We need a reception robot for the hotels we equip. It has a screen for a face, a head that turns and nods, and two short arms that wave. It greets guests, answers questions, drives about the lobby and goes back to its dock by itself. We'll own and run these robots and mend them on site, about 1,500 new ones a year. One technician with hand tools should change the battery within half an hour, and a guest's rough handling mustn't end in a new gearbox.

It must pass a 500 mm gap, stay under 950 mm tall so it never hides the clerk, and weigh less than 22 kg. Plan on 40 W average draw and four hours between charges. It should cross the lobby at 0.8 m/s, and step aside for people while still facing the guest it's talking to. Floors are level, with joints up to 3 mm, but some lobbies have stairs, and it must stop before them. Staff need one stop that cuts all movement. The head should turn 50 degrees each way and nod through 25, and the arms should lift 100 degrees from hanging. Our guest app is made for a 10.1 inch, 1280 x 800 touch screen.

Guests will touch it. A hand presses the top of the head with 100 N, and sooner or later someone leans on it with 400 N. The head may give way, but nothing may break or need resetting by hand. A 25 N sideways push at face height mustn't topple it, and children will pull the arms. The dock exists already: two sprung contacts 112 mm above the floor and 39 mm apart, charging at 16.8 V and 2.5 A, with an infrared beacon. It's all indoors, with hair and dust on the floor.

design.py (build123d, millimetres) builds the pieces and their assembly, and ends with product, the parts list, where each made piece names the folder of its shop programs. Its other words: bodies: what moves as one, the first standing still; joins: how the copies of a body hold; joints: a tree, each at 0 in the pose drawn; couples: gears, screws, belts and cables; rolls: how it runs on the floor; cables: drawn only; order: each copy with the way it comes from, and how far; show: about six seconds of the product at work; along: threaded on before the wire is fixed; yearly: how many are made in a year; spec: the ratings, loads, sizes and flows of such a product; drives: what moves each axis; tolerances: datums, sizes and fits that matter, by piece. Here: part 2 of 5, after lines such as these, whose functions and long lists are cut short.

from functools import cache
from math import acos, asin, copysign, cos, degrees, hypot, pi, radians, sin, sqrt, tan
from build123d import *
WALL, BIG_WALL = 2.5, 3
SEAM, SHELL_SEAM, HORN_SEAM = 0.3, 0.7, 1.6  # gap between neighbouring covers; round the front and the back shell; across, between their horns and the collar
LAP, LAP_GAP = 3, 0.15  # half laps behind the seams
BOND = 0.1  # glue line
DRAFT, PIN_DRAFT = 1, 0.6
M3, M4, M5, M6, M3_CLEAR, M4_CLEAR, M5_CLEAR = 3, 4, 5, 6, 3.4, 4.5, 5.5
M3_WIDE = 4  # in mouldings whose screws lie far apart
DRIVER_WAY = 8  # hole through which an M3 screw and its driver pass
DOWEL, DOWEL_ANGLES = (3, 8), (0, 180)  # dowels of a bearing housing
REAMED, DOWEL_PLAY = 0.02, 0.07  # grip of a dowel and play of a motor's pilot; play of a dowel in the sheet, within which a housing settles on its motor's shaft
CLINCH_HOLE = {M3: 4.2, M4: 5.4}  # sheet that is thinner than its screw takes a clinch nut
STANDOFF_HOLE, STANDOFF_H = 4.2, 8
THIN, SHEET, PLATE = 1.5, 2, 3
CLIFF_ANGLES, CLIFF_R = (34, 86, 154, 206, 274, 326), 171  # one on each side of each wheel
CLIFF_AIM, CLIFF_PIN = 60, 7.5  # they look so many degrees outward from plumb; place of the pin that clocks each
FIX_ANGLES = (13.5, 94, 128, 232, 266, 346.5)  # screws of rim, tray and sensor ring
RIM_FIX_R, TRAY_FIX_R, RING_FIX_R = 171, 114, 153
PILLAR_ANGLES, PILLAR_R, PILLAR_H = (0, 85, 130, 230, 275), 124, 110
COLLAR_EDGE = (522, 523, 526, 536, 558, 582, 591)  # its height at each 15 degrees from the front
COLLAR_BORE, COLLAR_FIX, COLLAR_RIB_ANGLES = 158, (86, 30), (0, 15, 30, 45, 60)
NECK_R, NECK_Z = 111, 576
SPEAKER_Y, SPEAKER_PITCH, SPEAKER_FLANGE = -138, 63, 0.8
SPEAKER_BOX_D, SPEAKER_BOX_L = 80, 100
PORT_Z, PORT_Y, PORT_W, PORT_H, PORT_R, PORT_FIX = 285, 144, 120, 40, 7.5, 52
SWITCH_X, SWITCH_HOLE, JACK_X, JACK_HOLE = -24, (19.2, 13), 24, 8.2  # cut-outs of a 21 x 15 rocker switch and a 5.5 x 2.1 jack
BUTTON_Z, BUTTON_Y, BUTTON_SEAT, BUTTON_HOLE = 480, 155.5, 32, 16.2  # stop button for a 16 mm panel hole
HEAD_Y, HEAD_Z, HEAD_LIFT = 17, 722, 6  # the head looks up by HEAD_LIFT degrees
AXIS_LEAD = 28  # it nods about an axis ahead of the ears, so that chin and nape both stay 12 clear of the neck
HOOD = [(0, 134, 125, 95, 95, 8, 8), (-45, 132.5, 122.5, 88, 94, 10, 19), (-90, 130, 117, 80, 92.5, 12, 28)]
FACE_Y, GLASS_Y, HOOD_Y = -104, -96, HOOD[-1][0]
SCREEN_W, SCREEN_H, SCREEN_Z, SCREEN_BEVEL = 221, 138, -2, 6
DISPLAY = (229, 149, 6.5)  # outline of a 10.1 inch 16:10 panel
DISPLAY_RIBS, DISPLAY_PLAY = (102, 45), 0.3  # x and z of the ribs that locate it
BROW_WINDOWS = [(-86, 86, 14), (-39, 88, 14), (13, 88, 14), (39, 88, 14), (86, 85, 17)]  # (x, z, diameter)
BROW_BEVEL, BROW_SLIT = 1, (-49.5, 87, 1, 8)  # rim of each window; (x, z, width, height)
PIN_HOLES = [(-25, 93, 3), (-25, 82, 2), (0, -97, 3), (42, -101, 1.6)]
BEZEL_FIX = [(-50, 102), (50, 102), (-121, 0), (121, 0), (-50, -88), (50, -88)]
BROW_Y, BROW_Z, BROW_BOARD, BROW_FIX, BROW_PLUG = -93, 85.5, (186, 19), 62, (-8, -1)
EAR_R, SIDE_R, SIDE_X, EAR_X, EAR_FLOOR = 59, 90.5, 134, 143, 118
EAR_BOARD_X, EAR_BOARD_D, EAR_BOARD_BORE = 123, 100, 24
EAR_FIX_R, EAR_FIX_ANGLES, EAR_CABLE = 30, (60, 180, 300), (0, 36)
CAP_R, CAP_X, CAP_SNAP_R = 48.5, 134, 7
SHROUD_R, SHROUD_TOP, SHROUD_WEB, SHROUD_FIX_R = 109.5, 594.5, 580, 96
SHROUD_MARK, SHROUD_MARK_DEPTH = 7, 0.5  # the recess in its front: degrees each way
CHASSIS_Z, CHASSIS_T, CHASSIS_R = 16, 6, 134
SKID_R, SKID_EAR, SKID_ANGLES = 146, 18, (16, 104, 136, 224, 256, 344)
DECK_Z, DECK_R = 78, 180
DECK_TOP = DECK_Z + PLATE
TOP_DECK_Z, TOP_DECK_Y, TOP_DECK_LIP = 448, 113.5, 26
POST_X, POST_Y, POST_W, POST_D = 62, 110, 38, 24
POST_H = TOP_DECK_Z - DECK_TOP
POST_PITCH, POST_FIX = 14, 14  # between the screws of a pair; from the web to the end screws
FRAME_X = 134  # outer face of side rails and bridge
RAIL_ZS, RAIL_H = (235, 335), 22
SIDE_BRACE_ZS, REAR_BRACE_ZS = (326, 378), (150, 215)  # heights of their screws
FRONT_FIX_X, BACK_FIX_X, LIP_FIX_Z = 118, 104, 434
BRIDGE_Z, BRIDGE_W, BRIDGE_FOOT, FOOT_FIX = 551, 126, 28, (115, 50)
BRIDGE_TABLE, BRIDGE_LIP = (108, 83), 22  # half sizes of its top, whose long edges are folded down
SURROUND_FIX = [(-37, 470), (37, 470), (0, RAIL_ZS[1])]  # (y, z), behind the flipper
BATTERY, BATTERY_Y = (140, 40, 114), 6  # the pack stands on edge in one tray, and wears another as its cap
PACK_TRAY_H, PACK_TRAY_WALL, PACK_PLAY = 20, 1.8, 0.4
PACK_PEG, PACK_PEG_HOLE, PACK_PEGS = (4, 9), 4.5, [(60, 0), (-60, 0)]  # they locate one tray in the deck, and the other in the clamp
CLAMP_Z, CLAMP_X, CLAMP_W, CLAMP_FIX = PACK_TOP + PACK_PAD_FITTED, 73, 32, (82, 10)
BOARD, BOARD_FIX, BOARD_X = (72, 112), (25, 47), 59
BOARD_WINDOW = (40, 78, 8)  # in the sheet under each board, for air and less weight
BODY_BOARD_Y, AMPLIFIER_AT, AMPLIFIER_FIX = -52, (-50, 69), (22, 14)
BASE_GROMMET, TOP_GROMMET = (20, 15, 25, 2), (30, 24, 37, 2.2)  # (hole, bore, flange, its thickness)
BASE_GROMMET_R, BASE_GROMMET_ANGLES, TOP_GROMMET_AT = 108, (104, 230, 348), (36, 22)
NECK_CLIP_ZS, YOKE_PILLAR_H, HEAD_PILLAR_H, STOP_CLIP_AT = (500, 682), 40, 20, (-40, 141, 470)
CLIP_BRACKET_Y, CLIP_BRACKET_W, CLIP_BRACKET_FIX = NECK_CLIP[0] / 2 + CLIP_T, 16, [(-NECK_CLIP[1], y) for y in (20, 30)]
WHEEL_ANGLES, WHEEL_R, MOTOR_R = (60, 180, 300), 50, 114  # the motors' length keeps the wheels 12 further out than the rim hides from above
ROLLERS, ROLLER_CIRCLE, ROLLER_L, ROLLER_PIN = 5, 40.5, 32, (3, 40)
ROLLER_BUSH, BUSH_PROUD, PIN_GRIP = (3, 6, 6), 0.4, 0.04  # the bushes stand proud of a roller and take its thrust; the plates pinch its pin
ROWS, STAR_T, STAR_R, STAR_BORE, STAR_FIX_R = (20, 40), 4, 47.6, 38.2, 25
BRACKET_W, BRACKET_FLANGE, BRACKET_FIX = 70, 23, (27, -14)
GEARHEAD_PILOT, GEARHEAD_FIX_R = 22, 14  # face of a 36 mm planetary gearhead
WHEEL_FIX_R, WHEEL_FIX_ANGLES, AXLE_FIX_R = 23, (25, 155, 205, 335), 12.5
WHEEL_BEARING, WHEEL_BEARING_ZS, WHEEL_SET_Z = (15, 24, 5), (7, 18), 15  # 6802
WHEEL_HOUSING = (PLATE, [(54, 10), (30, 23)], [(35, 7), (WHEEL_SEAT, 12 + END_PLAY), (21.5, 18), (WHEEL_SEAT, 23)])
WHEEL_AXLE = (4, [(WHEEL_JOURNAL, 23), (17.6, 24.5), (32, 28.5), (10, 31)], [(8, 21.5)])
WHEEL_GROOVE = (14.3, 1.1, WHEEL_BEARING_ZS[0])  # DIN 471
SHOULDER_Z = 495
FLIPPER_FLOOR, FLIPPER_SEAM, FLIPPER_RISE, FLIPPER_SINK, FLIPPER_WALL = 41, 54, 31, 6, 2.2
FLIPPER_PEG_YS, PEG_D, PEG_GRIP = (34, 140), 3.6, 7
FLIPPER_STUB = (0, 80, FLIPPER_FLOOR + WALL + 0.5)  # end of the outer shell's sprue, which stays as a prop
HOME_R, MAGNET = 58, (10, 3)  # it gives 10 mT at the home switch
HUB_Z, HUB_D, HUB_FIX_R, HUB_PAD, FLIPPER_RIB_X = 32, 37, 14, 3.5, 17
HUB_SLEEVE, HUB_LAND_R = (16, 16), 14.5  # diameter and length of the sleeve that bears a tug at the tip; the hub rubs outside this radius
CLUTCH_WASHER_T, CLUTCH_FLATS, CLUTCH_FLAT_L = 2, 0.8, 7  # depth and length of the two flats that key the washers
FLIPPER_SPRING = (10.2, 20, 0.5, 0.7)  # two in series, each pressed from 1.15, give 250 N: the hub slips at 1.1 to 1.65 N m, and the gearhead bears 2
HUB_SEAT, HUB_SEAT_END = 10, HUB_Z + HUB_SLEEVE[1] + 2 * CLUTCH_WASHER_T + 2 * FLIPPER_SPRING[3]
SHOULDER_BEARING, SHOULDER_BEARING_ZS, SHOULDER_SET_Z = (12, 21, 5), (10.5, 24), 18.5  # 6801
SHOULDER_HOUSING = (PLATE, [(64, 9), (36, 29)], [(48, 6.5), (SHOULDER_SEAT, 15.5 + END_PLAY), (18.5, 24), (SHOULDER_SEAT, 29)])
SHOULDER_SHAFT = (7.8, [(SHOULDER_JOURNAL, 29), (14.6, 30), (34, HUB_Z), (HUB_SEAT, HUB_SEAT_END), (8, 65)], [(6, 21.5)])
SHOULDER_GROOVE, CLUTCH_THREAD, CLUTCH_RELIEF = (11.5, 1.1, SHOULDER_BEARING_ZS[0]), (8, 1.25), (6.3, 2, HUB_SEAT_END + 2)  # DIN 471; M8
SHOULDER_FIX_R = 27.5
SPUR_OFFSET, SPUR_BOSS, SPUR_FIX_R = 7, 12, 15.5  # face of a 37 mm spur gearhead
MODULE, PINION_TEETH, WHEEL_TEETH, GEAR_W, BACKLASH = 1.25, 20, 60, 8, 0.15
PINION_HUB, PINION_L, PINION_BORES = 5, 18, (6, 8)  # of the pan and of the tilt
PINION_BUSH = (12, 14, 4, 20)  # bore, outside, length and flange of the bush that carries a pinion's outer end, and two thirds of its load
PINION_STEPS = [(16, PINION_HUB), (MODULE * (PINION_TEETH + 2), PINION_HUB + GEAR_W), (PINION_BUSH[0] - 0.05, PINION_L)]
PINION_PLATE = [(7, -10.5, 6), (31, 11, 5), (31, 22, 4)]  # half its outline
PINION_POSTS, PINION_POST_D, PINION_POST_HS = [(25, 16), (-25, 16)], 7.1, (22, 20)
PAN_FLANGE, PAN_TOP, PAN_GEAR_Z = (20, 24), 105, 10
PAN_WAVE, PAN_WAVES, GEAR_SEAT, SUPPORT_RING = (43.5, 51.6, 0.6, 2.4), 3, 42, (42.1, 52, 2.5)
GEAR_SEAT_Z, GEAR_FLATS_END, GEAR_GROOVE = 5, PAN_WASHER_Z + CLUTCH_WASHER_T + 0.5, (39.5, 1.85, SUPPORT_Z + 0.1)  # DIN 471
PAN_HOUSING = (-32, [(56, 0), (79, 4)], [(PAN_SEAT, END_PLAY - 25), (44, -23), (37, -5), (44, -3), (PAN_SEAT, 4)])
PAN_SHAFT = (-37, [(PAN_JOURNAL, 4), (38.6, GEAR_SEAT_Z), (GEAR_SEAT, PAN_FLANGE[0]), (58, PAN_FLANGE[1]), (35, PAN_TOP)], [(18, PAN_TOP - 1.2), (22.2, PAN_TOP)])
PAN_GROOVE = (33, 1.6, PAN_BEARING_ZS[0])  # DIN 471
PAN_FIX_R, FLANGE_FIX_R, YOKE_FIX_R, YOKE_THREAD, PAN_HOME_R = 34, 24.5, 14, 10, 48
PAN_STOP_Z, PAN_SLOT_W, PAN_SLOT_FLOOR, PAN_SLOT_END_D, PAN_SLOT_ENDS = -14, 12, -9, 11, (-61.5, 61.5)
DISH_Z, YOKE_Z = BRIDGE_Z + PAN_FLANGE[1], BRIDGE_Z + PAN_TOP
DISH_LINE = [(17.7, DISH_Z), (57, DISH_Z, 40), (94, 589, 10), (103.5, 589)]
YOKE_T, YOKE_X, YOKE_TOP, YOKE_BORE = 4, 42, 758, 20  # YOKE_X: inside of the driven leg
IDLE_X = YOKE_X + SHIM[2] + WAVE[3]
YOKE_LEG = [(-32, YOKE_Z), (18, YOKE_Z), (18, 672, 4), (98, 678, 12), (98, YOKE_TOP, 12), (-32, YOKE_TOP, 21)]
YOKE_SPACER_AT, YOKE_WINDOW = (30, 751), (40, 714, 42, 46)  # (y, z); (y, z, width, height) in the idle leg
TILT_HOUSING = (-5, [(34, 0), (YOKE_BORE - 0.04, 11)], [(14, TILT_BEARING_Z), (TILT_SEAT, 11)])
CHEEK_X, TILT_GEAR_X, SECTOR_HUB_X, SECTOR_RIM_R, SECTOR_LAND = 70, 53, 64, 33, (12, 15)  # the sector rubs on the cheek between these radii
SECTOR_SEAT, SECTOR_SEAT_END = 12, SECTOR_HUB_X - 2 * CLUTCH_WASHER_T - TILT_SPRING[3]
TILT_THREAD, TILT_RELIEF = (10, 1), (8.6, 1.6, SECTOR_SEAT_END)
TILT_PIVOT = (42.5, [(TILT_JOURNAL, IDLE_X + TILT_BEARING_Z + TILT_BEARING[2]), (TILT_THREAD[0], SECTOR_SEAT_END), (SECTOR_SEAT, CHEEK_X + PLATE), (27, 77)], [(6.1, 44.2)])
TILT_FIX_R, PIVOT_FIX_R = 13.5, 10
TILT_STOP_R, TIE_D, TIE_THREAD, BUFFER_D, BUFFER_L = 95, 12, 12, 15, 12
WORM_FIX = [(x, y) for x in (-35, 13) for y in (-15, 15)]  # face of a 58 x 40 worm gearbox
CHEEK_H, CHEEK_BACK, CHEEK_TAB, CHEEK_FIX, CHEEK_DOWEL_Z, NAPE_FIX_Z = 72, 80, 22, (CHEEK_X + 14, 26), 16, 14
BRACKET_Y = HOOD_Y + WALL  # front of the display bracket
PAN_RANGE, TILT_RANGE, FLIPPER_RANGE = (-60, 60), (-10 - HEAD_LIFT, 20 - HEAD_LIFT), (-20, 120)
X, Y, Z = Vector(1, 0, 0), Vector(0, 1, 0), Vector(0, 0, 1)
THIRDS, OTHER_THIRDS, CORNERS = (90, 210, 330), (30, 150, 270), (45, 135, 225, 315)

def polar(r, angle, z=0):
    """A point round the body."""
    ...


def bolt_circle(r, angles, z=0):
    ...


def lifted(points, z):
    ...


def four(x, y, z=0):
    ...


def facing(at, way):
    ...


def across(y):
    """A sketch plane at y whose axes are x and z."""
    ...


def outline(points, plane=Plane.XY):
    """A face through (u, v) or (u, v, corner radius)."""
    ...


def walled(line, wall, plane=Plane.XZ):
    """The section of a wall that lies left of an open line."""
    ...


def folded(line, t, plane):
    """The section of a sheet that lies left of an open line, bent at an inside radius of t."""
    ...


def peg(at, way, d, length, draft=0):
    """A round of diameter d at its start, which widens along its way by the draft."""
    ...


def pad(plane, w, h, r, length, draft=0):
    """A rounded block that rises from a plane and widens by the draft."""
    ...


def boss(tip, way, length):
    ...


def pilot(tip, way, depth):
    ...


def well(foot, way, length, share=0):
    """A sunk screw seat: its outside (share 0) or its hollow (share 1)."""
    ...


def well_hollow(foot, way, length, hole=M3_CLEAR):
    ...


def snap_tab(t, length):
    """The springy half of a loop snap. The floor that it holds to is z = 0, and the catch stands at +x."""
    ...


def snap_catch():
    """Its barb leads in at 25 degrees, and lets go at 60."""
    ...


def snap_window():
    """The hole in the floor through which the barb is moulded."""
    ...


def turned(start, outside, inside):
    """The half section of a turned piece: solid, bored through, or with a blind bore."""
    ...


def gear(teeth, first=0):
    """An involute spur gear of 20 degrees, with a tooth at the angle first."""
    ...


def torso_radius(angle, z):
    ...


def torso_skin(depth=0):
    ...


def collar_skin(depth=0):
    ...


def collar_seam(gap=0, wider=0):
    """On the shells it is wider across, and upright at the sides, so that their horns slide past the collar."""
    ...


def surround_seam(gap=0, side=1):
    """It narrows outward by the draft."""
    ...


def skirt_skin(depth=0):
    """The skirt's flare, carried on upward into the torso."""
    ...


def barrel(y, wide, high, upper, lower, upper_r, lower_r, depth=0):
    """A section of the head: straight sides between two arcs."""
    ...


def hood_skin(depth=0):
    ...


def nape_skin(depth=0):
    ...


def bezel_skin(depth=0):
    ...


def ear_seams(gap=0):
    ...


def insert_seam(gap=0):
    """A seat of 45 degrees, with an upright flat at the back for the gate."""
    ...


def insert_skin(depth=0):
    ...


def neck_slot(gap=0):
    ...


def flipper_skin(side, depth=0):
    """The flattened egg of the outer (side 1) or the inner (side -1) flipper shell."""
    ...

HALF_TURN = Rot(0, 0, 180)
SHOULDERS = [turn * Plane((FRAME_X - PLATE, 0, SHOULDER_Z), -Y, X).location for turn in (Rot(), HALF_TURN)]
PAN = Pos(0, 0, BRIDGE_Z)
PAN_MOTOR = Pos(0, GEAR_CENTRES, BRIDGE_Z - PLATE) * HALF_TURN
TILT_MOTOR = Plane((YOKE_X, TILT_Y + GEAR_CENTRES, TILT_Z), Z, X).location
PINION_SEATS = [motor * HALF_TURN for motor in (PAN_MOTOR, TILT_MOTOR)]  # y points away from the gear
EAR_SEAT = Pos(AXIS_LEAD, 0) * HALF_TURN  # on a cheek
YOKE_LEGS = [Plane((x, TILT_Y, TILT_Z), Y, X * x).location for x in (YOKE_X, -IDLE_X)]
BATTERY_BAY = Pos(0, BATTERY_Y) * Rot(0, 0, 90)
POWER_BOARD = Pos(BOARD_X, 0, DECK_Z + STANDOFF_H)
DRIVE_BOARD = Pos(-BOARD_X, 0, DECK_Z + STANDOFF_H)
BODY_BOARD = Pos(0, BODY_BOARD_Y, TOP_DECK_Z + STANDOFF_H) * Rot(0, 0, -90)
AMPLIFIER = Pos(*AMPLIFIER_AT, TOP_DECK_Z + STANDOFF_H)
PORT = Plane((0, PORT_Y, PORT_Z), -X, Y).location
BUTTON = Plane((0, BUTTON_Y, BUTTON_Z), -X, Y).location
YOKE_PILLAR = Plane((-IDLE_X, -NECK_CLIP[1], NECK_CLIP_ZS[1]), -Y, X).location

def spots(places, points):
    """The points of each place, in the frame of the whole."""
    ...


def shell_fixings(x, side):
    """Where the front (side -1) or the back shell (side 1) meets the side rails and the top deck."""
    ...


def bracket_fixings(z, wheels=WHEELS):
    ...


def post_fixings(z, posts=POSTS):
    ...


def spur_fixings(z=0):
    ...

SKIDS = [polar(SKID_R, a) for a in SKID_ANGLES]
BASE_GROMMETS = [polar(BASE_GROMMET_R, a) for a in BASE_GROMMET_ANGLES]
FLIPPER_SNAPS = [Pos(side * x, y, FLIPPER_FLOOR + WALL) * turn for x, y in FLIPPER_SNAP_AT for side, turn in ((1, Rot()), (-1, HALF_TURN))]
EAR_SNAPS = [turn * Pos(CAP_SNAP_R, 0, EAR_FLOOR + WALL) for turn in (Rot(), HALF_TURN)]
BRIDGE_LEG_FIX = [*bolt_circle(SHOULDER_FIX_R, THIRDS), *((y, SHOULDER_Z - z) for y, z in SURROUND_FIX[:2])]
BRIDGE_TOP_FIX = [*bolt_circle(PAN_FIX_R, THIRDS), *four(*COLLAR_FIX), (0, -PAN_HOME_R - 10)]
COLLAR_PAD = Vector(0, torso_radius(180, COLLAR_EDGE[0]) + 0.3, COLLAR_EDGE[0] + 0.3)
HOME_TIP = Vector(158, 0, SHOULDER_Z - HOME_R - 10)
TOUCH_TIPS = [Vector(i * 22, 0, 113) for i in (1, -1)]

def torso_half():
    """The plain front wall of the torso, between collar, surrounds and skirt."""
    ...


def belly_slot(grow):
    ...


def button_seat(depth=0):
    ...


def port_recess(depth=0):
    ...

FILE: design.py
def back_moulding():
    feet = shell_fixings(BACK_FIX_X, 1)
    seats = spots([PORT], [(i * PORT_FIX, 0) for i in (1, -1)])
    with BuildPart() as shell:
        add([port_recess(BIG_WALL), boss(STOP_CLIP_AT, Y, 20), *(well(p, Y, 45) for p in feet)])
        add(torso_skin(BIG_WALL / 3), mode=Mode.INTERSECT)
        add(torso_half().mirror(Plane.XZ))
        add([button_seat(), *(boss(p - Y * 10.5, Y, 9.5) for p in seats)])
        add([port_recess(), button_seat(BIG_WALL), *(well_hollow(p, Y, 45, M3_WIDE) for p in feet)], mode=Mode.SUBTRACT)
        add([pad(Plane(PORT).offset(-5), 2 * PORT_FIX - 16, PORT_H - 14, 3, 6), pilot(STOP_CLIP_AT, Y, 8), *(pilot(p, -Y, 8.5) for p in seats)], mode=Mode.SUBTRACT)
        with BuildSketch(across(PORT_Y)):  # vents
            with Locations((0, 400)), GridLocations(44, 8, 2, 6):
                SlotOverall(38, 3)
        extrude(amount=-20, mode=Mode.SUBTRACT)
    return shell.part


def make_back_shell():
    with BuildPart() as shell:
        add(back_moulding())
        with Locations(BUTTON):
            Hole(BUTTON_HOLE / 2, BIG_WALL)
    return shell.part


def make_port_cover():
    with BuildPart() as cover:
        with BuildSketch():
            RectangleRounded(PORT_W, PORT_H, PORT_R)
            with Locations((SWITCH_X, 0)):
                Rectangle(*SWITCH_HOLE, mode=Mode.SUBTRACT)
        extrude(amount=SHEET)
        with Locations((JACK_X, 0)):
            Hole(JACK_HOLE / 2)
        with Locations((PORT_FIX, 0), (-PORT_FIX, 0)):
            Hole(M3_CLEAR / 2)
    return cover.part


def make_belly_window():
    with BuildPart() as window:
        add(belly_slot(3) & torso_skin(BIG_WALL + BOND))
        add(belly_slot(-BOND) & torso_skin(SEAM))
        add(torso_skin(BIG_WALL + 1.4), mode=Mode.SUBTRACT)
    return window.part


def make_side_surround():
    feet = [Vector(FRAME_X, y, z) for y, z in SURROUND_FIX]
    with BuildPart() as surround:
        add([boss(HOME_TIP, X, 15), *(well(p, X, 45) for p in feet)])
        add(torso_skin(BIG_WALL / 3), mode=Mode.INTERSECT)
        lip = torso_skin(BIG_WALL / 2 + LAP_GAP) & surround_seam(LAP + SHELL_SEAM)
        add((torso_skin() & surround_seam()) + lip - skirt_skin(-2 * SEAM) - torso_skin(BIG_WALL))
        add([peg((FRAME_X, 0, SHOULDER_Z), X, HUB_D + 2, 45, DRAFT), pilot(HOME_TIP, X, 8.5), *(well_hollow(p, X, 45, M3_WIDE) for p in feet)], mode=Mode.SUBTRACT)
    return surround.part


def collar_ribs():
    """They hang behind the upper edges of the shells."""
    edge = {turn + side * angle: COLLAR_EDGE[angle // 15] for angle in COLLAR_RIB_ANGLES for side in (1, -1) for turn in (0, 180)}
    return [pad(Plane(polar(torso_radius(a, z) - BIG_WALL - 4, a, z - 7), polar(1, a + 90), Z), 1.2, 8, 0.3, 30, PIN_DRAFT) for a, z in edge.items()]


def make_collar():
    feet = four(*COLLAR_FIX, BRIDGE_Z)
    with BuildPart() as collar:
        add(collar_ribs())
        add(collar_skin(WALL / 3), mode=Mode.INTERSECT)
        add((collar_skin() & collar_seam()) - collar_skin(WALL))
        add([well(p, Z, NECK_Z - BRIDGE_Z - 1) for p in feet])
        with Locations(COLLAR_PAD):  # a flat for the gate at the back
            Box(7, 2, 2, align=(Align.CENTER, Align.MAX, Align.MIN))
        add([peg(Z * BRIDGE_Z, Z, COLLAR_BORE, 30), *(well_hollow(p, Z, 25, M3_WIDE) for p in feet)], mode=Mode.SUBTRACT)
    return collar.part


def make_speaker_box():
    r = SPEAKER_BOX_D / 2
    with BuildPart() as box:
        with BuildSketch():
            RectangleRounded(SPEAKER_BOX_D + 3, SPEAKER_BOX_D + 3, 12)
            Circle(r - 1, mode=Mode.SUBTRACT)
            with GridLocations(SPEAKER_PITCH, SPEAKER_PITCH, 2, 2):
                Circle(M3_CLEAR / 2, mode=Mode.SUBTRACT)
        extrude(amount=-WALL)
        revolve(walled([(2.2, -SPEAKER_BOX_L), (r - 3, -SPEAKER_BOX_L, 8), (r, 1)], WALL))
        split(bisect_by=Plane.XY, keep=Keep.BOTTOM)
    return box.part


def make_battery_tray():
    length, width = (size + 2 * PACK_PLAY for size in BATTERY[:2])
    with BuildPart() as tray:
        add(pad(Plane.XY, length + 2 * PACK_TRAY_WALL, width + 2 * PACK_TRAY_WALL, 3 + PACK_TRAY_WALL, PACK_TRAY_H, DRAFT))
        fillet(tray.edges().group_by(Axis.Z)[0], WALL)
        add(pad(Plane.XY.offset(WALL), length, width, 3, PACK_TRAY_H, DRAFT), mode=Mode.SUBTRACT)
        fillet(tray.faces().filter_by(Axis.Z).sort_by(Axis.Z)[1].edges(), 1)
        add([peg(p, -Z, *PACK_PEG, -DRAFT) for p in PACK_PEGS])
    return tray.part


# ======== Flippers
def make_flipper_inner_shell():
    floor, rib_top = FLIPPER_FLOOR + WALL, FLIPPER_SEAM - 1
    tip = FLIPPER_SEAM + 1 + PEG_GRIP
    ribs = [(FLIPPER_RIB_X, 30, 1.6, 150), (-FLIPPER_RIB_X, 30, 1.6, 150), (0, 19, 60, 1.6), (0, -12, 120, 1.6)]  # (x, y, width, length)
    with BuildPart() as shell:
        add([pad(Plane((x, y, rib_top), X, -Z), w, length, 0.3, rib_top - floor + 1, DRAFT) for x, y, w, length in ribs])
        add(flipper_skin(-1, FLIPPER_WALL / 3), mode=Mode.INTERSECT)
        dish = flipper_skin(-1).split(Plane.XY.offset(FLIPPER_FLOOR)).split(Plane.XY.offset(FLIPPER_SEAM), Keep.BOTTOM)
        add(dish - flipper_skin(-1, FLIPPER_WALL).split(Plane.XY.offset(floor)))
        with Locations((0, 3.5, floor)):
            Box(2 * FLIPPER_RIB_X, 31, 2 * (HUB_PAD - WALL))
        add([peg((0, y, tip), -Z, PEG_D - 0.4, tip - floor + 1, PIN_DRAFT) for y in FLIPPER_PEG_YS] + [peg((0, HOME_R, floor), Z, MAGNET[0] + 3, 2)])
        add([place * snap_catch() for place in FLIPPER_SNAPS])
        add([peg((0, HOME_R, floor), Z, MAGNET[0] + BOND, 2), *(place * snap_window() for place in FLIPPER_SNAPS)], mode=Mode.SUBTRACT)
        with Locations(Z * FLIPPER_FLOOR):
            Hole(FLIPPER_SPRING[1] / 2 + 0.4, HUB_PAD)
            with Locations(*bolt_circle(HUB_FIX_R, THIRDS)):
                Hole(M3_CLEAR / 2, HUB_PAD)
    return shell.part


def make_flipper_outer_shell():
    mouths = [Vector(0, y, FLIPPER_SEAM + 1) for y in FLIPPER_PEG_YS]
    with BuildPart() as shell:
        add([peg(p, Z, PEG_D + 2.6, 30, PIN_DRAFT) - peg(p, Z, PEG_D, 30, -PIN_DRAFT) for p in mouths] + [place * snap_tab(1.8, 40) for place in FLIPPER_SNAPS])
        add(peg(FLIPPER_STUB, Z, 3, 40, PIN_DRAFT))
        add(flipper_skin(1, FLIPPER_WALL / 3), mode=Mode.INTERSECT)
        add(flipper_skin(1).split(Plane.XY.offset(FLIPPER_SEAM)) - flipper_skin(1, FLIPPER_WALL))
    return shell.part


def make_flipper_hub():  # the slipping member of the clutch
    tips = bolt_circle(HUB_FIX_R, THIRDS, FLIPPER_FLOOR)
    r, bore, sleeve, top, web = HUB_D / 2, HUB_SEAT / 2 + 0.05, HUB_SLEEVE[0] / 2, HUB_Z + HUB_SLEEVE[1], HUB_Z + PLATE
    with BuildPart() as hub:
        revolve(outline([(bore, HUB_Z + 0.2), (HUB_LAND_R - 0.2, HUB_Z + 0.2), (HUB_LAND_R, HUB_Z), (r, HUB_Z), (r, HUB_Z + 2), (r - 0.2, FLIPPER_FLOOR), (r - 2.4, FLIPPER_FLOOR),
                         (r - 2.6, web), (sleeve + 0.2, web, 1), (sleeve, top), (bore, top)], Plane.XZ))
        add([pad(Plane((p.X, p.Y, FLIPPER_FLOOR - 0.5), p, -Z), 10, 1.8, 0.3, 6, DRAFT) for p in bolt_circle(12, THIRDS + OTHER_THIRDS)])
        add([boss(p, -Z, 7) for p in tips])
        add([pilot(p, -Z, 7) for p in tips], mode=Mode.SUBTRACT)
    return hub.part


# ======== Neck covers
def make_neck_shroud():
    low, top = NECK_Z + 1, SHROUD_WEB + WALL
    section = [(SHROUD_R, low), (SHROUD_R - 2.5, SHROUD_TOP, 1.5), (104.5, SHROUD_TOP), (104.3, top), (90, top), (90, SHROUD_WEB), (106.4, SHROUD_WEB), (107, low)]
    with BuildPart() as shroud:
        revolve(outline(section, Plane.XZ))
        with Locations(*bolt_circle(SHROUD_FIX_R, CORNERS, top)):
            Hole(M3_CLEAR / 2)
        floor = SHROUD_R - SHROUD_MARK_DEPTH
        recess = [(floor - 0.3, low + 2), (floor + 2, low + 2), (floor + 2, SHROUD_TOP), (floor - 2.5, SHROUD_TOP)]
        revolve(outline(recess, Plane.XZ.rotated((0, 0, -90 - SHROUD_MARK))), revolution_arc=2 * SHROUD_MARK, mode=Mode.SUBTRACT)
        add(pad(Plane(polar(SHROUD_R + 0.5, SHROUD_MARK, low + 3), polar(1, SHROUD_MARK + 90), Z), 1.2, 5.4, 0.3, 16, 2), mode=Mode.SUBTRACT)  # index notch
    return shroud.part


def make_neck_dish():
    tips = bolt_circle(SHROUD_FIX_R, CORNERS, SHROUD_WEB + WALL)
    socket = Vector(0, -PAN_HOME_R, DISH_Z)
    with BuildPart() as dish:
        revolve(walled(DISH_LINE, WALL))
        add([peg(socket + Z, -Z, MAGNET[0] + 3, 3), *(boss(p, Z, 7.5) for p in tips)])
        add([peg(socket, -Z, MAGNET[0] + BOND, MAGNET[1]), *(pilot(p, Z, 7.6) for p in tips)], mode=Mode.SUBTRACT)
        with Locations(*bolt_circle(FLANGE_FIX_R, THIRDS, DISH_Z)):
            Hole(M3_CLEAR / 2)
    return dish.part


# ======== Head covers
def display_ribs():
    x, z = (size / 2 + DISPLAY_PLAY + 3 for size in DISPLAY[:2])
    ribs = [(p, 6, 1.3) for p in four(x, DISPLAY_RIBS[1])] + [(p, 1.3, 6) for p in four(DISPLAY_RIBS[0], z)]
    return [pad(Plane((p.X, HOOD_Y - SEAM, SCREEN_Z + p.Y), X, -Y), w, h, 0.3, HOOD_Y - FACE_Y - 2, PIN_DRAFT) & bezel_skin(WALL / 3) for p, w, h in ribs]


def make_face_bezel():
    back = FACE_Y + WALL
    tips = [Vector(x, HOOD_Y, z) for x, z in BEZEL_FIX] + [Vector(i * BROW_FIX, BROW_Y, BROW_Z) for i in (1, -1)]
    mic = Vector(PIN_HOLES[2][0], back, PIN_HOLES[2][1])
    with BuildPart() as bezel:
        add(bezel_skin())
        add(bezel_skin(WALL), mode=Mode.SUBTRACT)
        add([peg(mic, Y, 9, 2.7), *display_ribs(), *(boss(p, -Y, p.Y - back + 0.5) for p in tips)])
        add([peg(mic, Y, 6 + BOND, 2.7), *(pilot(p, -Y, p.Y - back) for p in tips)], mode=Mode.SUBTRACT)
        for x, z, d in BROW_WINDOWS:
            with Locations(facing((x, FACE_Y, z), -Y)):
                CounterBoreHole(d / 2 - 2, d / 2 + BOND, 1, WALL + 1)
            add(peg((x, FACE_Y, z), Y, d + 2 * BROW_BEVEL, 0.7, -60), mode=Mode.SUBTRACT)
        add([peg((x, FACE_Y, z), Y, d, WALL) for x, z, d in PIN_HOLES], mode=Mode.SUBTRACT)
        add(pad(Plane((BROW_SLIT[0], FACE_Y, BROW_SLIT[1]), X, Y), *BROW_SLIT[2:], 0.4, WALL), mode=Mode.SUBTRACT)
    return bezel.part


def brow_window(d):
    with BuildPart() as window:
        with BuildSketch():
            Circle(d / 2)
        extrude(amount=1)
    return window.part


def make_brow_window():
    return brow_window(BROW_WINDOWS[0][2])


def make_lamp_window():
    return brow_window(BROW_WINDOWS[-1][2])


def head_seams(gap=SEAM):
    return [*ear_seams(gap), insert_seam(gap - SEAM + BOND), neck_slot(gap - SEAM)]


def head_lap(depth, length):
    """A section of the head, from its seam forward."""
    return Solid.extrude(Pos(Y * SEAM) * barrel(*HOOD[0], depth), Y * -length)


def make_crown():
    with BuildPart() as crown:
        add(hood_skin())
        add([hood_skin(WALL), head_lap(WALL / 2 - LAP_GAP / 2, LAP + SEAM)], mode=Mode.SUBTRACT)
        add(head_seams(), mode=Mode.SUBTRACT)
        with BuildSketch(across(HOOD_Y)):  # the front wall
            with Locations((0, SCREEN_Z)):
                Rectangle(DISPLAY[0] + 2.5, DISPLAY[1] + 2.5)
            RectangleRounded(76, 208, 4)
            with Locations(*BEZEL_FIX):
                Circle(M3_CLEAR / 2)
            with Locations((BROW_FIX, BROW_Z), (-BROW_FIX, BROW_Z)):
                Circle(4)
        extrude(amount=-WALL, mode=Mode.SUBTRACT)
    return crown.part


def make_crown_insert():
    with BuildPart() as insert:
        add(insert_skin() & insert_seam())
        add(insert_skin(WALL), mode=Mode.SUBTRACT)
        add([boss(p, Z, 9.8) for p in TOUCH_TIPS])
        add([pilot(p, Z, 8.6) for p in TOUCH_TIPS], mode=Mode.SUBTRACT)
    return insert.part


NAPE_FEET = [Vector(p.X, CHEEK_BACK, p.Y) for p in four(CHEEK_FIX[0], NAPE_FIX_Z)]
NAPE_PAD = Vector(28, SEAM, 0.7 - HOOD[0][2])


def make_head_rear_shell():
    with BuildPart() as shell:
        add([well(p, Y, 45) for p in NAPE_FEET])
        add(nape_skin(WALL / 3), mode=Mode.INTERSECT)
        add(nape_skin() - nape_skin(WALL))
        split(bisect_by=across(SEAM), keep=Keep.BOTTOM)
        with Locations(NAPE_PAD):  # a flat for the gate beside the neck
            Box(9, 2.5, 2, align=(Align.CENTER, Align.MIN, Align.MIN))
        add(head_lap(WALL / 2 + LAP_GAP / 2, LAP) - head_lap(WALL - 0.05, LAP))
        add([*ear_seams(SEAM), insert_seam(SEAM), neck_slot(), *(well_hollow(p, Y, 45, M3_WIDE) for p in NAPE_FEET)], mode=Mode.SUBTRACT)
        with BuildSketch(across(CHEEK_BACK)):  # vents
            with Locations((0, 34), (0, -34)), GridLocations(44, 8, 2, 3):
                SlotOverall(38, 3)
        extrude(amount=-50, mode=Mode.SUBTRACT)
    return shell.part


def make_side_panel():
    floor = EAR_FLOOR + WALL
    seam = SIDE_R - WALL * tan(radians(35))
    section = [(0, EAR_FLOOR), (EAR_R + 1.8, EAR_FLOOR, 3), (EAR_R + 2.3, EAR_X - 2.8), (75, 137.7, 57), (seam, SIDE_X - WALL),
               (SIDE_R, SIDE_X), (75.7, 140.2, 60), (EAR_R, EAR_X), (EAR_R - 0.6, floor), (0, floor)]
    with BuildPart() as panel:
        revolve(outline(section, Plane.XZ))
        add([peg(p, -Z, 7.5, EAR_BOARD_X - floor, DRAFT) for p in bolt_circle(EAR_FIX_R, EAR_FIX_ANGLES, EAR_BOARD_X)])
        add([place * snap_catch() for place in EAR_SNAPS])
        add([place * snap_window() for place in EAR_SNAPS], mode=Mode.SUBTRACT)
        add([peg(p, Z, M3_CLEAR, 10, DRAFT) for p in bolt_circle(EAR_FIX_R, EAR_FIX_ANGLES, EAR_FLOOR)], mode=Mode.SUBTRACT)
        with Locations((*EAR_CABLE, floor)):
            Hole(6)  # for the ear board's socket
    return panel.part


def make_ear_ring():
    floor = EAR_FLOOR + WALL
    section = [(EAR_R - 0.8, floor), (EAR_R - 1.1, EAR_X - 0.5), (EAR_R - 2, EAR_X - 0.5), (CAP_R + SEAM, CAP_X + 2), (CAP_R + 0.2, CAP_X), (CAP_R - 3, CAP_X),
               (CAP_R - 3, CAP_X - 2), (CAP_R + 0.5, CAP_X - 2), (EAR_R - 3.3, CAP_X + 3), (EAR_R - 3, floor)]
    with BuildPart() as light:
        revolve(outline(section, Plane.XZ))
    return light.part


def make_ear_cap():
    under = CAP_X + 1.5
    with BuildPart() as cap:
        revolve(outline([(0, under + WALL), (30, under + WALL, 150), (CAP_R, CAP_X + 2), (CAP_R, CAP_X), (CAP_R - 4, CAP_X), (30, under), (0, under)], Plane.XZ))
        add([place * snap_tab(1.2, under - EAR_FLOOR - WALL) for place in EAR_SNAPS])
    return cap.part


# ======== Moulded wheels and gears
def make_roller():
    half = ROLLER_L / 2
    end_r = sqrt(WHEEL_R ** 2 - half ** 2) - ROLLER_CIRCLE
    seat, floor, way = ROLLER_BUSH[1] / 2 - 0.1, half + BUSH_PROUD - ROLLER_BUSH[2], ROLLER_PIN[0] / 2 + 0.5
    with BuildPart() as roller:
        with BuildSketch(Plane.XZ):
            with BuildLine():
                ThreePointArc((end_r, -half), (WHEEL_R - ROLLER_CIRCLE, 0), (end_r, half))
                Polyline((end_r, half), (seat, half), (seat, floor), (way + 0.2, floor), (way, 0), (way + 0.2, -floor), (seat, -floor), (seat, -half), (end_r, -half))
            make_face()
        revolve()
    return roller.part


def make_star_plate():
    """Two of these, face to face, clamp the pins of one row of rollers."""
    with BuildPart() as star:
        add(peg((0, 0, 0), Z, 2 * STAR_R, STAR_T, -DRAFT))
        for place in PolarLocations(ROLLER_CIRCLE, ROLLERS, -90).locations:
            add(pad(Plane(place * Pos(5, 0)), 30, ROLLER_L + 2 * BUSH_PROUD + 0.5, 1.5, STAR_T, DRAFT), mode=Mode.SUBTRACT)
        with PolarLocations(ROLLER_CIRCLE, ROLLERS, -90):
            Cylinder((ROLLER_PIN[0] - PIN_GRIP) / 2, ROLLER_PIN[1] + 0.4, rotation=(90, 0, 0), mode=Mode.SUBTRACT)
        add([peg((0, 0, 0), Z, STAR_BORE, STAR_T, DRAFT), *(peg(p, Z, 3.2, STAR_T, DRAFT) for p in bolt_circle(STAR_FIX_R, range(90, 450, 360 // ROLLERS)))], mode=Mode.SUBTRACT)
    return star.part


def make_wheel_hub():
    half = (ROWS[1] - ROWS[0]) / 2 - STAR_T
    spigot = STAR_BORE / 2 - 0.05
    tips = bolt_circle(STAR_FIX_R, range(90, 450, 180 // ROLLERS), half)
    with BuildPart() as hub:
        revolve(outline([(5.1, 0), (29.5, 0), (29.5, 1.5), (20.1, 1.5), (20, half), (spigot, half), (spigot - 0.1, half + 2.5), (17.1, half + 2.5), (16.9, 1.5), (5.1, 1.5)], Plane.XZ))
        add([boss(p, -Z, half) for p in tips])
        add([pilot(p, -Z, half) for p in tips], mode=Mode.SUBTRACT)
        mirror(about=Plane.XY)
        with Locations(*bolt_circle(AXLE_FIX_R, THIRDS)):
            Hole(M3_CLEAR / 2)
    return hub.part


def make_pan_wheel():
    """The slipping member of the neck's clutch."""
    top, rim = PAN_FLANGE[0], PAN_GEAR_Z + GEAR_W
    with BuildPart() as wheel:
        extrude(Pos(Z * PAN_GEAR_Z) * gear(WHEEL_TEETH, 180 / WHEEL_TEETH), GEAR_W, Z)
        add(peg(Z * rim, Z, 2 * SECTOR_RIM_R + 4, top - rim, -10))
        add(peg(Z * PAN_GEAR_Z, Z, 2 * SECTOR_RIM_R - 2, top - PLATE - PAN_GEAR_Z, -DRAFT), mode=Mode.SUBTRACT)
        Hole(GEAR_SEAT / 2 + 0.1)
    return wheel.part


def make_tilt_sector():
    """The slipping member of the head's clutch. It is toothed all round, and so stays in mesh however far it has slipped."""
    bore, top, (inner, outer) = SECTOR_SEAT / 2 + 0.05, TILT_GEAR_X + GEAR_W, SECTOR_LAND
    with BuildPart() as sector:
        extrude(Pos(Z * TILT_GEAR_X) * gear(WHEEL_TEETH, HEAD_LIFT + 180 / WHEEL_TEETH), GEAR_W, Z)
        revolve(outline([(0, top), (outer + 3, top), (outer + 1.5, SECTOR_HUB_X + 1), (outer + 0.1, SECTOR_HUB_X + 2.5), (outer, CHEEK_X), (inner, CHEEK_X),
                         (inner - 0.1, CHEEK_X - 2), (0, CHEEK_X - 2)], Plane.XZ))
        revolve(outline([(0, TILT_GEAR_X), (SECTOR_RIM_R, TILT_GEAR_X), (SECTOR_RIM_R - 0.1, top - PLATE, 1), (outer, top - PLATE), (outer - 1.5, SECTOR_HUB_X), (bore, SECTOR_HUB_X),
                         (bore, CHEEK_X), (0, CHEEK_X)], Plane.XZ), mode=Mode.SUBTRACT)
    return sector.part


# ======== Turned pieces
def groove(d, width, end):
    return outline([(d / 2, end - width), (d, end - width), (d, end), (d / 2, end)], Plane.XZ)


def flats(d, low, length=CLUTCH_FLAT_L):
    """What is milled off both sides of a clutch's seat."""
    return [turn * Pos(-d, d / 2 - CLUTCH_FLATS, low) * Solid.make_box(2 * d, d, length) for turn in (Rot(), HALF_TURN)]


def make_wheel_housing():
    with BuildPart() as housing:
        revolve(turned(*WHEEL_HOUSING))
        with Locations(*bolt_circle(WHEEL_FIX_R, WHEEL_FIX_ANGLES)):
            Hole(M3_CLEAR / 2)
        with Locations(*bolt_circle(WHEEL_FIX_R, DOWEL_ANGLES)):
            Hole((DOWEL[0] - REAMED) / 2)
        add(peg(Z * WHEEL_SET_Z, Y, M4_CLEAR, 20), mode=Mode.SUBTRACT)  # way to the set screw
    return housing.part


def make_wheel_axle():
    with BuildPart() as axle:
        revolve(turned(*WHEEL_AXLE))
        revolve(groove(*WHEEL_GROOVE), mode=Mode.SUBTRACT)
        with Locations(*bolt_circle(AXLE_FIX_R, THIRDS)):
            Hole(M3 / 2)
        add(peg(Z * WHEEL_SET_Z, Y, M4, 10), mode=Mode.SUBTRACT)
    return axle.part


def make_shoulder_housing():
    with BuildPart() as housing:
        revolve(turned(*SHOULDER_HOUSING))
        with Locations(*bolt_circle(SHOULDER_FIX_R, THIRDS)):
            Hole(M3_CLEAR / 2)
        with Locations(*bolt_circle(SHOULDER_FIX_R, DOWEL_ANGLES)):
            Hole((DOWEL[0] - REAMED) / 2)
        add(peg(Z * SHOULDER_SET_Z, Y, 4, 20), mode=Mode.SUBTRACT)  # way to the set screw
    return housing.part

def make_shoulder_shaft():
    with BuildPart() as shaft:
        revolve(turned(*SHOULDER_SHAFT))
        revolve([groove(*SHOULDER_GROOVE), groove(*CLUTCH_RELIEF)], mode=Mode.SUBTRACT)
        add(flats(HUB_SEAT, HUB_SEAT_END - CLUTCH_FLAT_L), mode=Mode.SUBTRACT)
        add(peg(Z * SHOULDER_SET_Z, Y, M3, 10), mode=Mode.SUBTRACT)
    return shaft.part


def make_pan_housing():
    with BuildPart() as housing:
        revolve(turned(*PAN_HOUSING))
        with Locations(*bolt_circle(PAN_FIX_R, THIRDS)):
            Hole(M3_CLEAR / 2)
        add([peg(Z * PAN_STOP_Z, polar(1, a), PAN_SLOT_END_D, 30) for a in PAN_SLOT_ENDS], mode=Mode.SUBTRACT)
        with Locations((0, PAN_SLOT_FLOOR, PAN_STOP_Z)):
            Box(60, 30, PAN_SLOT_W, align=(Align.CENTER, Align.MAX, Align.CENTER), mode=Mode.SUBTRACT)
    return housing.part


def make_pan_shaft():
    with BuildPart() as shaft:
        revolve(turned(*PAN_SHAFT))
        revolve([groove(*PAN_GROOVE), groove(*GEAR_GROOVE)], mode=Mode.SUBTRACT)
        add(flats(GEAR_SEAT, GEAR_SEAT_Z, GEAR_FLATS_END - GEAR_SEAT_Z), mode=Mode.SUBTRACT)
        add(peg(Z * PAN_STOP_Z, -Y, M6, 20), mode=Mode.SUBTRACT)
        with Locations(*bolt_circle(FLANGE_FIX_R, THIRDS)):
            Hole(M3 / 2)
        with Locations(*bolt_circle(YOKE_FIX_R, CORNERS, PAN_TOP)):
            Hole(M4 / 2, YOKE_THREAD)
            Hole(3.3 / 2, YOKE_THREAD + 2)
    return shaft.part


def make_tilt_housing():
    with BuildPart() as housing:
        revolve(turned(*TILT_HOUSING))
        with Locations(*bolt_circle(TILT_FIX_R, THIRDS + OTHER_THIRDS)):
            Hole(M3 / 2)
    return housing.part


def make_tilt_pivot():
    with BuildPart() as pivot:
        revolve(turned(*TILT_PIVOT))
        revolve(groove(*TILT_RELIEF), mode=Mode.SUBTRACT)
        add(flats(SECTOR_SEAT, SECTOR_SEAT_END), mode=Mode.SUBTRACT)
        with Locations(*bolt_circle(PIVOT_FIX_R, EAR_FIX_ANGLES, CHEEK_X)):
            Hole(M3_CLEAR / 2)
    return pivot.part


def bored_pinion(bore):
    with BuildPart() as pinion:
        revolve(turned(0, PINION_STEPS, [(bore, PINION_L)]))
        extrude(gear(PINION_TEETH), PINION_L, Z, mode=Mode.INTERSECT)
        add(peg(Z * PINION_HUB / 2, Y, M3, 10), mode=Mode.SUBTRACT)
    return pinion.part


def make_pinion():
    return bored_pinion(PINION_BORES[0])


def make_tilt_pinion():
    return bored_pinion(PINION_BORES[1])


def tie_bar(length):
    with BuildPart() as bar:
        revolve(turned(0, [(TIE_D, length)], []))
        with Locations(facing(Z * length, Z), facing((0, 0, 0), -Z)):
            Hole(M5 / 2, TIE_THREAD)
            Hole(4.2 / 2, TIE_THREAD + 2)
    return bar.part


def make_stop_bar():
    return tie_bar(2 * CHEEK_X)


def make_yoke_spacer():
    return tie_bar(YOKE_X + IDLE_X)


CONTACT = (-9, [(M4, 0), (12, 2.5)], [])


def make_charging_contact():
    with BuildPart() as contact:
        revolve(turned(*CONTACT))
    return contact.part


# ======== Sheet metal
def make_chassis_plate():
    with BuildPart() as plate:
        with BuildSketch():
            Circle(CHASSIS_R)
            with PolarLocations(MOTOR_R + PLATE + 20, len(WHEEL_ANGLES), 90):
                Rectangle(40, 2 * CHASSIS_R, mode=Mode.SUBTRACT)
            with Locations(*[Rot(0, 0, a) for a in SKID_ANGLES]):
                SlotCenterPoint((0, -CHASSIS_R), (0, -SKID_R), SKID_EAR)
        extrude(amount=CHASSIS_T)
        with Locations(*SKIDS):
            Hole(M4 / 2)
        with Locations(*bracket_fixings(0)):
            Hole(M4_CLEAR / 2)
        with Locations(*[polar(TRAY_FIX_R, a) for a in FIX_ANGLES]):
            Hole(M3 / 2)
    return plate.part


def make_base_deck():
    with BuildPart() as deck:
        with BuildSketch():
            Circle(DECK_R)
            with PolarLocations(MOTOR_R + 47, len(WHEEL_ANGLES), 90):
                RectangleRounded(80, 92, 6, mode=Mode.SUBTRACT)
            with Locations(*BASE_GROMMETS):
                Circle(BASE_GROMMET[0] / 2, mode=Mode.SUBTRACT)
            with Locations((BOARD_X, 0), (-BOARD_X, 0)):
                RectangleRounded(*BOARD_WINDOW, mode=Mode.SUBTRACT)
        extrude(amount=PLATE)
        with Locations(*bracket_fixings(0), *post_fixings(0)):
            Hole(M4_CLEAR / 2)
        with Locations(*[polar(CLIFF_R, a) + polar(x, a + 90) for a in CLIFF_ANGLES for x in (0, CLIFF_PIN)]):
            Hole(M3_CLEAR / 2)
        with Locations(*spots([POWER_BOARD, DRIVE_BOARD], four(*BOARD_FIX))):
            Hole(STANDOFF_HOLE / 2)
        with Locations(*spots([BATTERY_BAY], PACK_PEGS)):
            Hole(PACK_PEG_HOLE / 2)
        with Locations(*[polar(r, a) for r in (RIM_FIX_R, RING_FIX_R) for a in FIX_ANGLES], *[polar(PILLAR_R, a) for a in PILLAR_ANGLES], *spots([BATTERY_BAY], four(*CLAMP_FIX))):
            Hole(M3 / 2)
    return deck.part


def make_wheel_bracket():
    half = DECK_Z - WHEEL_R
    with BuildPart() as bracket:
        extrude(folded([(half, -BRACKET_FLANGE), (half, PLATE), (-half, PLATE), (-half, -BRACKET_FLANGE)], PLATE, Plane.YZ), BRACKET_W / 2, both=True)
        Hole((GEARHEAD_PILOT + REAMED) / 2)
        with Locations(*bolt_circle(WHEEL_FIX_R, DOWEL_ANGLES)):
            Hole((DOWEL[0] + DOWEL_PLAY) / 2)
        with Locations(*bolt_circle(GEARHEAD_FIX_R, CORNERS)):
            Hole(3.2 / 2)
        with Locations(*bolt_circle(WHEEL_FIX_R, WHEEL_FIX_ANGLES)):
            Hole(M3 / 2)
        with Locations(*[facing((i * BRACKET_FIX[0], 0, BRACKET_FIX[1]), Y) for i in (1, -1)]):
            Hole(CLINCH_HOLE[M4] / 2)
    return bracket.part


def make_post():
    half = POST_W / 2
    with BuildPart() as post:
        extrude(folded([(-half, POST_D), (-half, 0), (half, 0), (half, POST_D)], THIN, Plane.XY.offset(4)), POST_H - 8, Z)
        extrude(folded([(POST_D, POST_H), (0, POST_H), (0, 0), (POST_D, 0)], THIN, Plane.YZ), half - 2 * THIN - 1, both=True)
        with GridLocations(POST_PITCH, 0, 2, 1):
            with Locations((0, POST_FIX)):
                Hole(CLINCH_HOLE[M4] / 2)
            with Locations(*[facing(Z * (z - DECK_TOP), Y) for z in RAIL_ZS]):
                Hole(CLINCH_HOLE[M3] / 2)
        for zs, way in ((SIDE_BRACE_ZS, X), (REAR_BRACE_ZS, Y)):
            with Locations(*[facing((0, POST_FIX, z - DECK_TOP), way) for z in zs]):
                Hole(CLINCH_HOLE[M4] / 2)
    return post.part


def brace(span, zs):
    """A shear plate between two posts, whose end tabs alone would let the frame rack."""
    with BuildPart() as plate:
        with BuildSketch():
            RectangleRounded(span + 16, zs[1] - zs[0] + 16, 4)
        extrude(amount=SHEET)
        with GridLocations(span, zs[1] - zs[0], 2, 2):
            Hole(M4_CLEAR / 2 + 0.25)
    return plate.part


def make_side_brace():
    return brace(2 * (POST_Y - POST_FIX), SIDE_BRACE_ZS)


def make_rear_brace():
    return brace(2 * POST_X, REAR_BRACE_ZS)


def make_side_rail():
    y, start = POST_Y + SHEET, POST_X - 15
    with BuildPart() as rail:
        extrude(folded([(start, -y), (FRAME_X, -y), (FRAME_X, y), (start, y)], SHEET, Plane.XY), RAIL_H / 2, both=True)
        with Locations(*[facing(X * x, Y) for x in (POST_X - POST_PITCH / 2, POST_X + POST_PITCH / 2, FRONT_FIX_X)]):
            Hole(M3_CLEAR / 2 + 0.2)
        add(peg(X * FRONT_FIX_X, Y, DRIVER_WAY, y), mode=Mode.SUBTRACT)
        with Locations(facing(X * BACK_FIX_X, Y), facing(X * FRAME_X, X)):
            Hole(CLINCH_HOLE[M3] / 2)
    return rail.part


def make_top_deck():
    top = TOP_DECK_Z + PLATE
    with BuildPart() as deck:
        extrude(folded([(TOP_DECK_Y, top - TOP_DECK_LIP), (TOP_DECK_Y, top), (-TOP_DECK_Y, top), (-TOP_DECK_Y, top - TOP_DECK_LIP)], PLATE, Plane.YZ), FRAME_X, both=True)
        with BuildSketch(Plane.XY.offset(top)):
            with Locations(TOP_GROMMET_AT):
                Circle(TOP_GROMMET[0] / 2)
            with Locations((-60, 14)):
                RectangleRounded(70, 64, 10)
            with Locations((80, 0)):
                RectangleRounded(32, 120, 10)
            with Locations((0, BODY_BOARD_Y)):
                RectangleRounded(*BOARD_WINDOW, rotation=90)
        extrude(amount=-PLATE, mode=Mode.SUBTRACT)
        with Locations(*post_fixings(top), *four(*FOOT_FIX, top)):
            Hole(M4_CLEAR / 2 + 0.25)
        with Locations(*spots([BODY_BOARD], four(*BOARD_FIX)), *spots([AMPLIFIER], four(*AMPLIFIER_FIX))):
            Hole(STANDOFF_HOLE / 2)
        with Locations(*lifted(CLIP_BRACKET_FIX, top)):
            Hole(M3 / 2)
        for x, d in ((FRONT_FIX_X, M3_CLEAR + 0.4), (BACK_FIX_X, CLINCH_HOLE[M3])):
            with Locations(*[facing((i * x, 0, LIP_FIX_Z), Y) for i in (1, -1)]):
                Hole(d / 2)
        add([peg((i * FRONT_FIX_X, 0, LIP_FIX_Z), Y, DRIVER_WAY, TOP_DECK_Y) for i in (1, -1)], mode=Mode.SUBTRACT)
    return deck.part


def make_shoulder_bridge():
    low, toe, half, (x, y) = TOP_DECK_Z + PLATE, FRAME_X - BRIDGE_FOOT, BRIDGE_W / 2, BRIDGE_TABLE
    with BuildPart() as bridge:
        extrude(folded([(toe, low), (FRAME_X, low), (FRAME_X, BRIDGE_Z), (-FRAME_X, BRIDGE_Z), (-FRAME_X, low), (-toe, low)], PLATE, Plane.XZ), half, both=True)
        extrude(folded([(y, BRIDGE_Z - BRIDGE_LIP), (y, BRIDGE_Z), (-y, BRIDGE_Z), (-y, BRIDGE_Z - BRIDGE_LIP)], PLATE, Plane.YZ), x, both=True)
        for corner in four(1, 1):
            extrude(outline([(corner.X * u, corner.Y * v) for u, v in ((x, half), (x + 12, half), (x, half + 12))], Plane.XY.offset(BRIDGE_Z)), PLATE, -Z)
        with Locations(PAN):
            Hole(PAN_HOUSING[1][0][0] / 2 + 0.1, PLATE)
        with Locations(PAN_MOTOR, *SHOULDERS):
            Hole((SPUR_BOSS + REAMED) / 2, PLATE)
            with Locations(*spur_fixings()):
                Hole(M3_CLEAR / 2, PLATE)
        with Locations(*SHOULDERS):
            with Locations(*BRIDGE_LEG_FIX):
                Hole(CLINCH_HOLE[M3] / 2, PLATE)
            with Locations(*bolt_circle(SHOULDER_FIX_R, DOWEL_ANGLES)):
                Hole((DOWEL[0] + DOWEL_PLAY) / 2, PLATE)
        with Locations(PAN), Locations(*BRIDGE_TOP_FIX):
            Hole(CLINCH_HOLE[M3] / 2, PLATE)
        with Locations(PINION_SEATS[0]), Locations(*PINION_POSTS):
            Hole(PINION_POST_D / 2, PLATE)
        add(peg(Z * (BRIDGE_Z + PAN_STOP_Z), -Y, DRIVER_WAY, y), mode=Mode.SUBTRACT)  # way of the key to the stop screw
        with Locations(*four(*FOOT_FIX, low)):
            Hole(CLINCH_HOLE[M4] / 2, PLATE)
    return bridge.part


def make_battery_clamp():
    x, top, toe, foot = CLAMP_X + THIN, CLAMP_Z + THIN, CLAMP_FIX[0] + 8, DECK_TOP + THIN
    with BuildPart() as clamp:
        extrude(folded([(toe, foot), (x, foot), (x, top), (-x, top), (-x, foot), (-toe, foot)], THIN, Plane.XZ), CLAMP_W / 2, both=True)
        with Locations(*four(*CLAMP_FIX, foot)):
            Hole(M3_CLEAR / 2 + 0.2)
        with Locations(*lifted(PACK_PEGS, top)):
            Hole(PACK_PEG_HOLE / 2)
    return clamp.part


def make_clip_bracket():
    low, z = TOP_DECK_Z + PLATE, NECK_CLIP_ZS[0]
    x, toe = CLIP_BRACKET_FIX[-1]
    with BuildPart() as bracket:
        extrude(folded([(CLIP_BRACKET_Y, z + 7), (CLIP_BRACKET_Y, low), (toe + 6, low)], PLATE, Plane.YZ.offset(x)), CLIP_BRACKET_W / 2, both=True)
        with Locations(*lifted(CLIP_BRACKET_FIX, low)):
            Hole(M3_CLEAR / 2)
        with Locations(facing((x, 0, z), Y)):
            Hole(M3 / 2)
    return bracket.part


def make_yoke():
    x, idle = YOKE_X + YOKE_T, IDLE_X + YOKE_T
    with BuildPart() as yoke:
        extrude(folded([(-idle, YOKE_TOP + 1), (-idle, YOKE_Z), (x, YOKE_Z), (x, YOKE_TOP + 1)], YOKE_T, Plane.XZ), 100, both=True)
        extrude(outline(YOKE_LEG, Plane.YZ), idle, both=True, mode=Mode.INTERSECT)
        with Locations(Z * YOKE_Z):
            Hole(NECK_BUSH[1] / 2 + 0.2, YOKE_T)
            with Locations(*bolt_circle(YOKE_FIX_R, CORNERS)):
                Hole(M4_CLEAR / 2, YOKE_T)
        with Locations(*YOKE_LEGS):
            Hole(YOKE_BORE / 2, YOKE_T)
            with Locations(*bolt_circle(TILT_FIX_R, THIRDS)):
                Hole(M3_CLEAR / 2, YOKE_T)
        with Locations(facing((0, *YOKE_SPACER_AT), X)):
            Hole(M5_CLEAR / 2)
        with Locations(TILT_MOTOR):
            Hole(WORM_BOSS / 2 + 0.1, YOKE_T)
            with Locations(*WORM_FIX):
                Hole(M4_CLEAR / 2, YOKE_T)
        with Locations(PINION_SEATS[1]), Locations(*PINION_POSTS):
            Hole(PINION_POST_D / 2, YOKE_T)
        add([peg(YOKE_PILLAR.position, -X, M3, YOKE_T), peg(YOKE_PILLAR.position, X, DRIVER_WAY, 2 * idle)], mode=Mode.SUBTRACT)
        with BuildSketch(Plane(YOKE_LEGS[0])):  # the buffers of the stop bar run in this slot
            with BuildLine(mode=Mode.PRIVATE):
                path = CenterArc((0, 0), TILT_STOP_R, -HEAD_LIFT - TILT_RANGE[1], TILT_RANGE[1] - TILT_RANGE[0])
            SlotArc(path, BUFFER_D + 1.5)
        extrude(amount=2 * idle, both=True, mode=Mode.SUBTRACT)
        with BuildSketch(Plane.YZ), Locations(YOKE_WINDOW[:2]):
            RectangleRounded(*YOKE_WINDOW[2:], 10)
        extrude(amount=-idle, mode=Mode.SUBTRACT)
    return yoke.part


def make_pinion_plate():
    """Its screw holes are wide, so that it settles on the pinion before it is tightened."""
    with BuildPart() as plate:
        extrude(outline([*PINION_PLATE, *((-x, y, r) for x, y, r in PINION_PLATE[::-1])]), PLATE, Z)
        Hole((PINION_BUSH[1] - REAMED) / 2)
        with Locations(*PINION_POSTS):
            Hole(M4_CLEAR / 2 + 0.25)
    return plate.part


def make_head_cheek():
    front, back, tab = BRACKET_Y + PLATE + AXIS_LEAD, CHEEK_BACK + AXIS_LEAD, CHEEK_X + CHEEK_TAB
    with BuildPart() as cheek:
        extrude(folded([(front, tab), (front, CHEEK_X), (back, CHEEK_X), (back, tab)], PLATE, Plane.XZ), CHEEK_H / 2, both=True)
        with Locations(Z * CHEEK_X):
            Hole(SECTOR_SEAT / 2 + 0.1)
            with Locations(*bolt_circle(PIVOT_FIX_R, EAR_FIX_ANGLES), *spots([EAR_SEAT], bolt_circle(EAR_FIX_R, EAR_FIX_ANGLES))):
                Hole(M3 / 2)
            with Locations(X * TILT_STOP_R):
                Hole(M5_CLEAR / 2)
        for x, y, d in ((front, CHEEK_FIX[1], M3_CLEAR + 0.4), (front, CHEEK_DOWEL_Z, DOWEL[0] + DOWEL_PLAY), (back, CHEEK_FIX[1], DRIVER_WAY), (back, NAPE_FIX_Z, M3)):
            with Locations(*[facing((x, j * y, CHEEK_FIX[0]), X) for j in (1, -1)]):
                Hole(d / 2, PLATE)
    return cheek.part
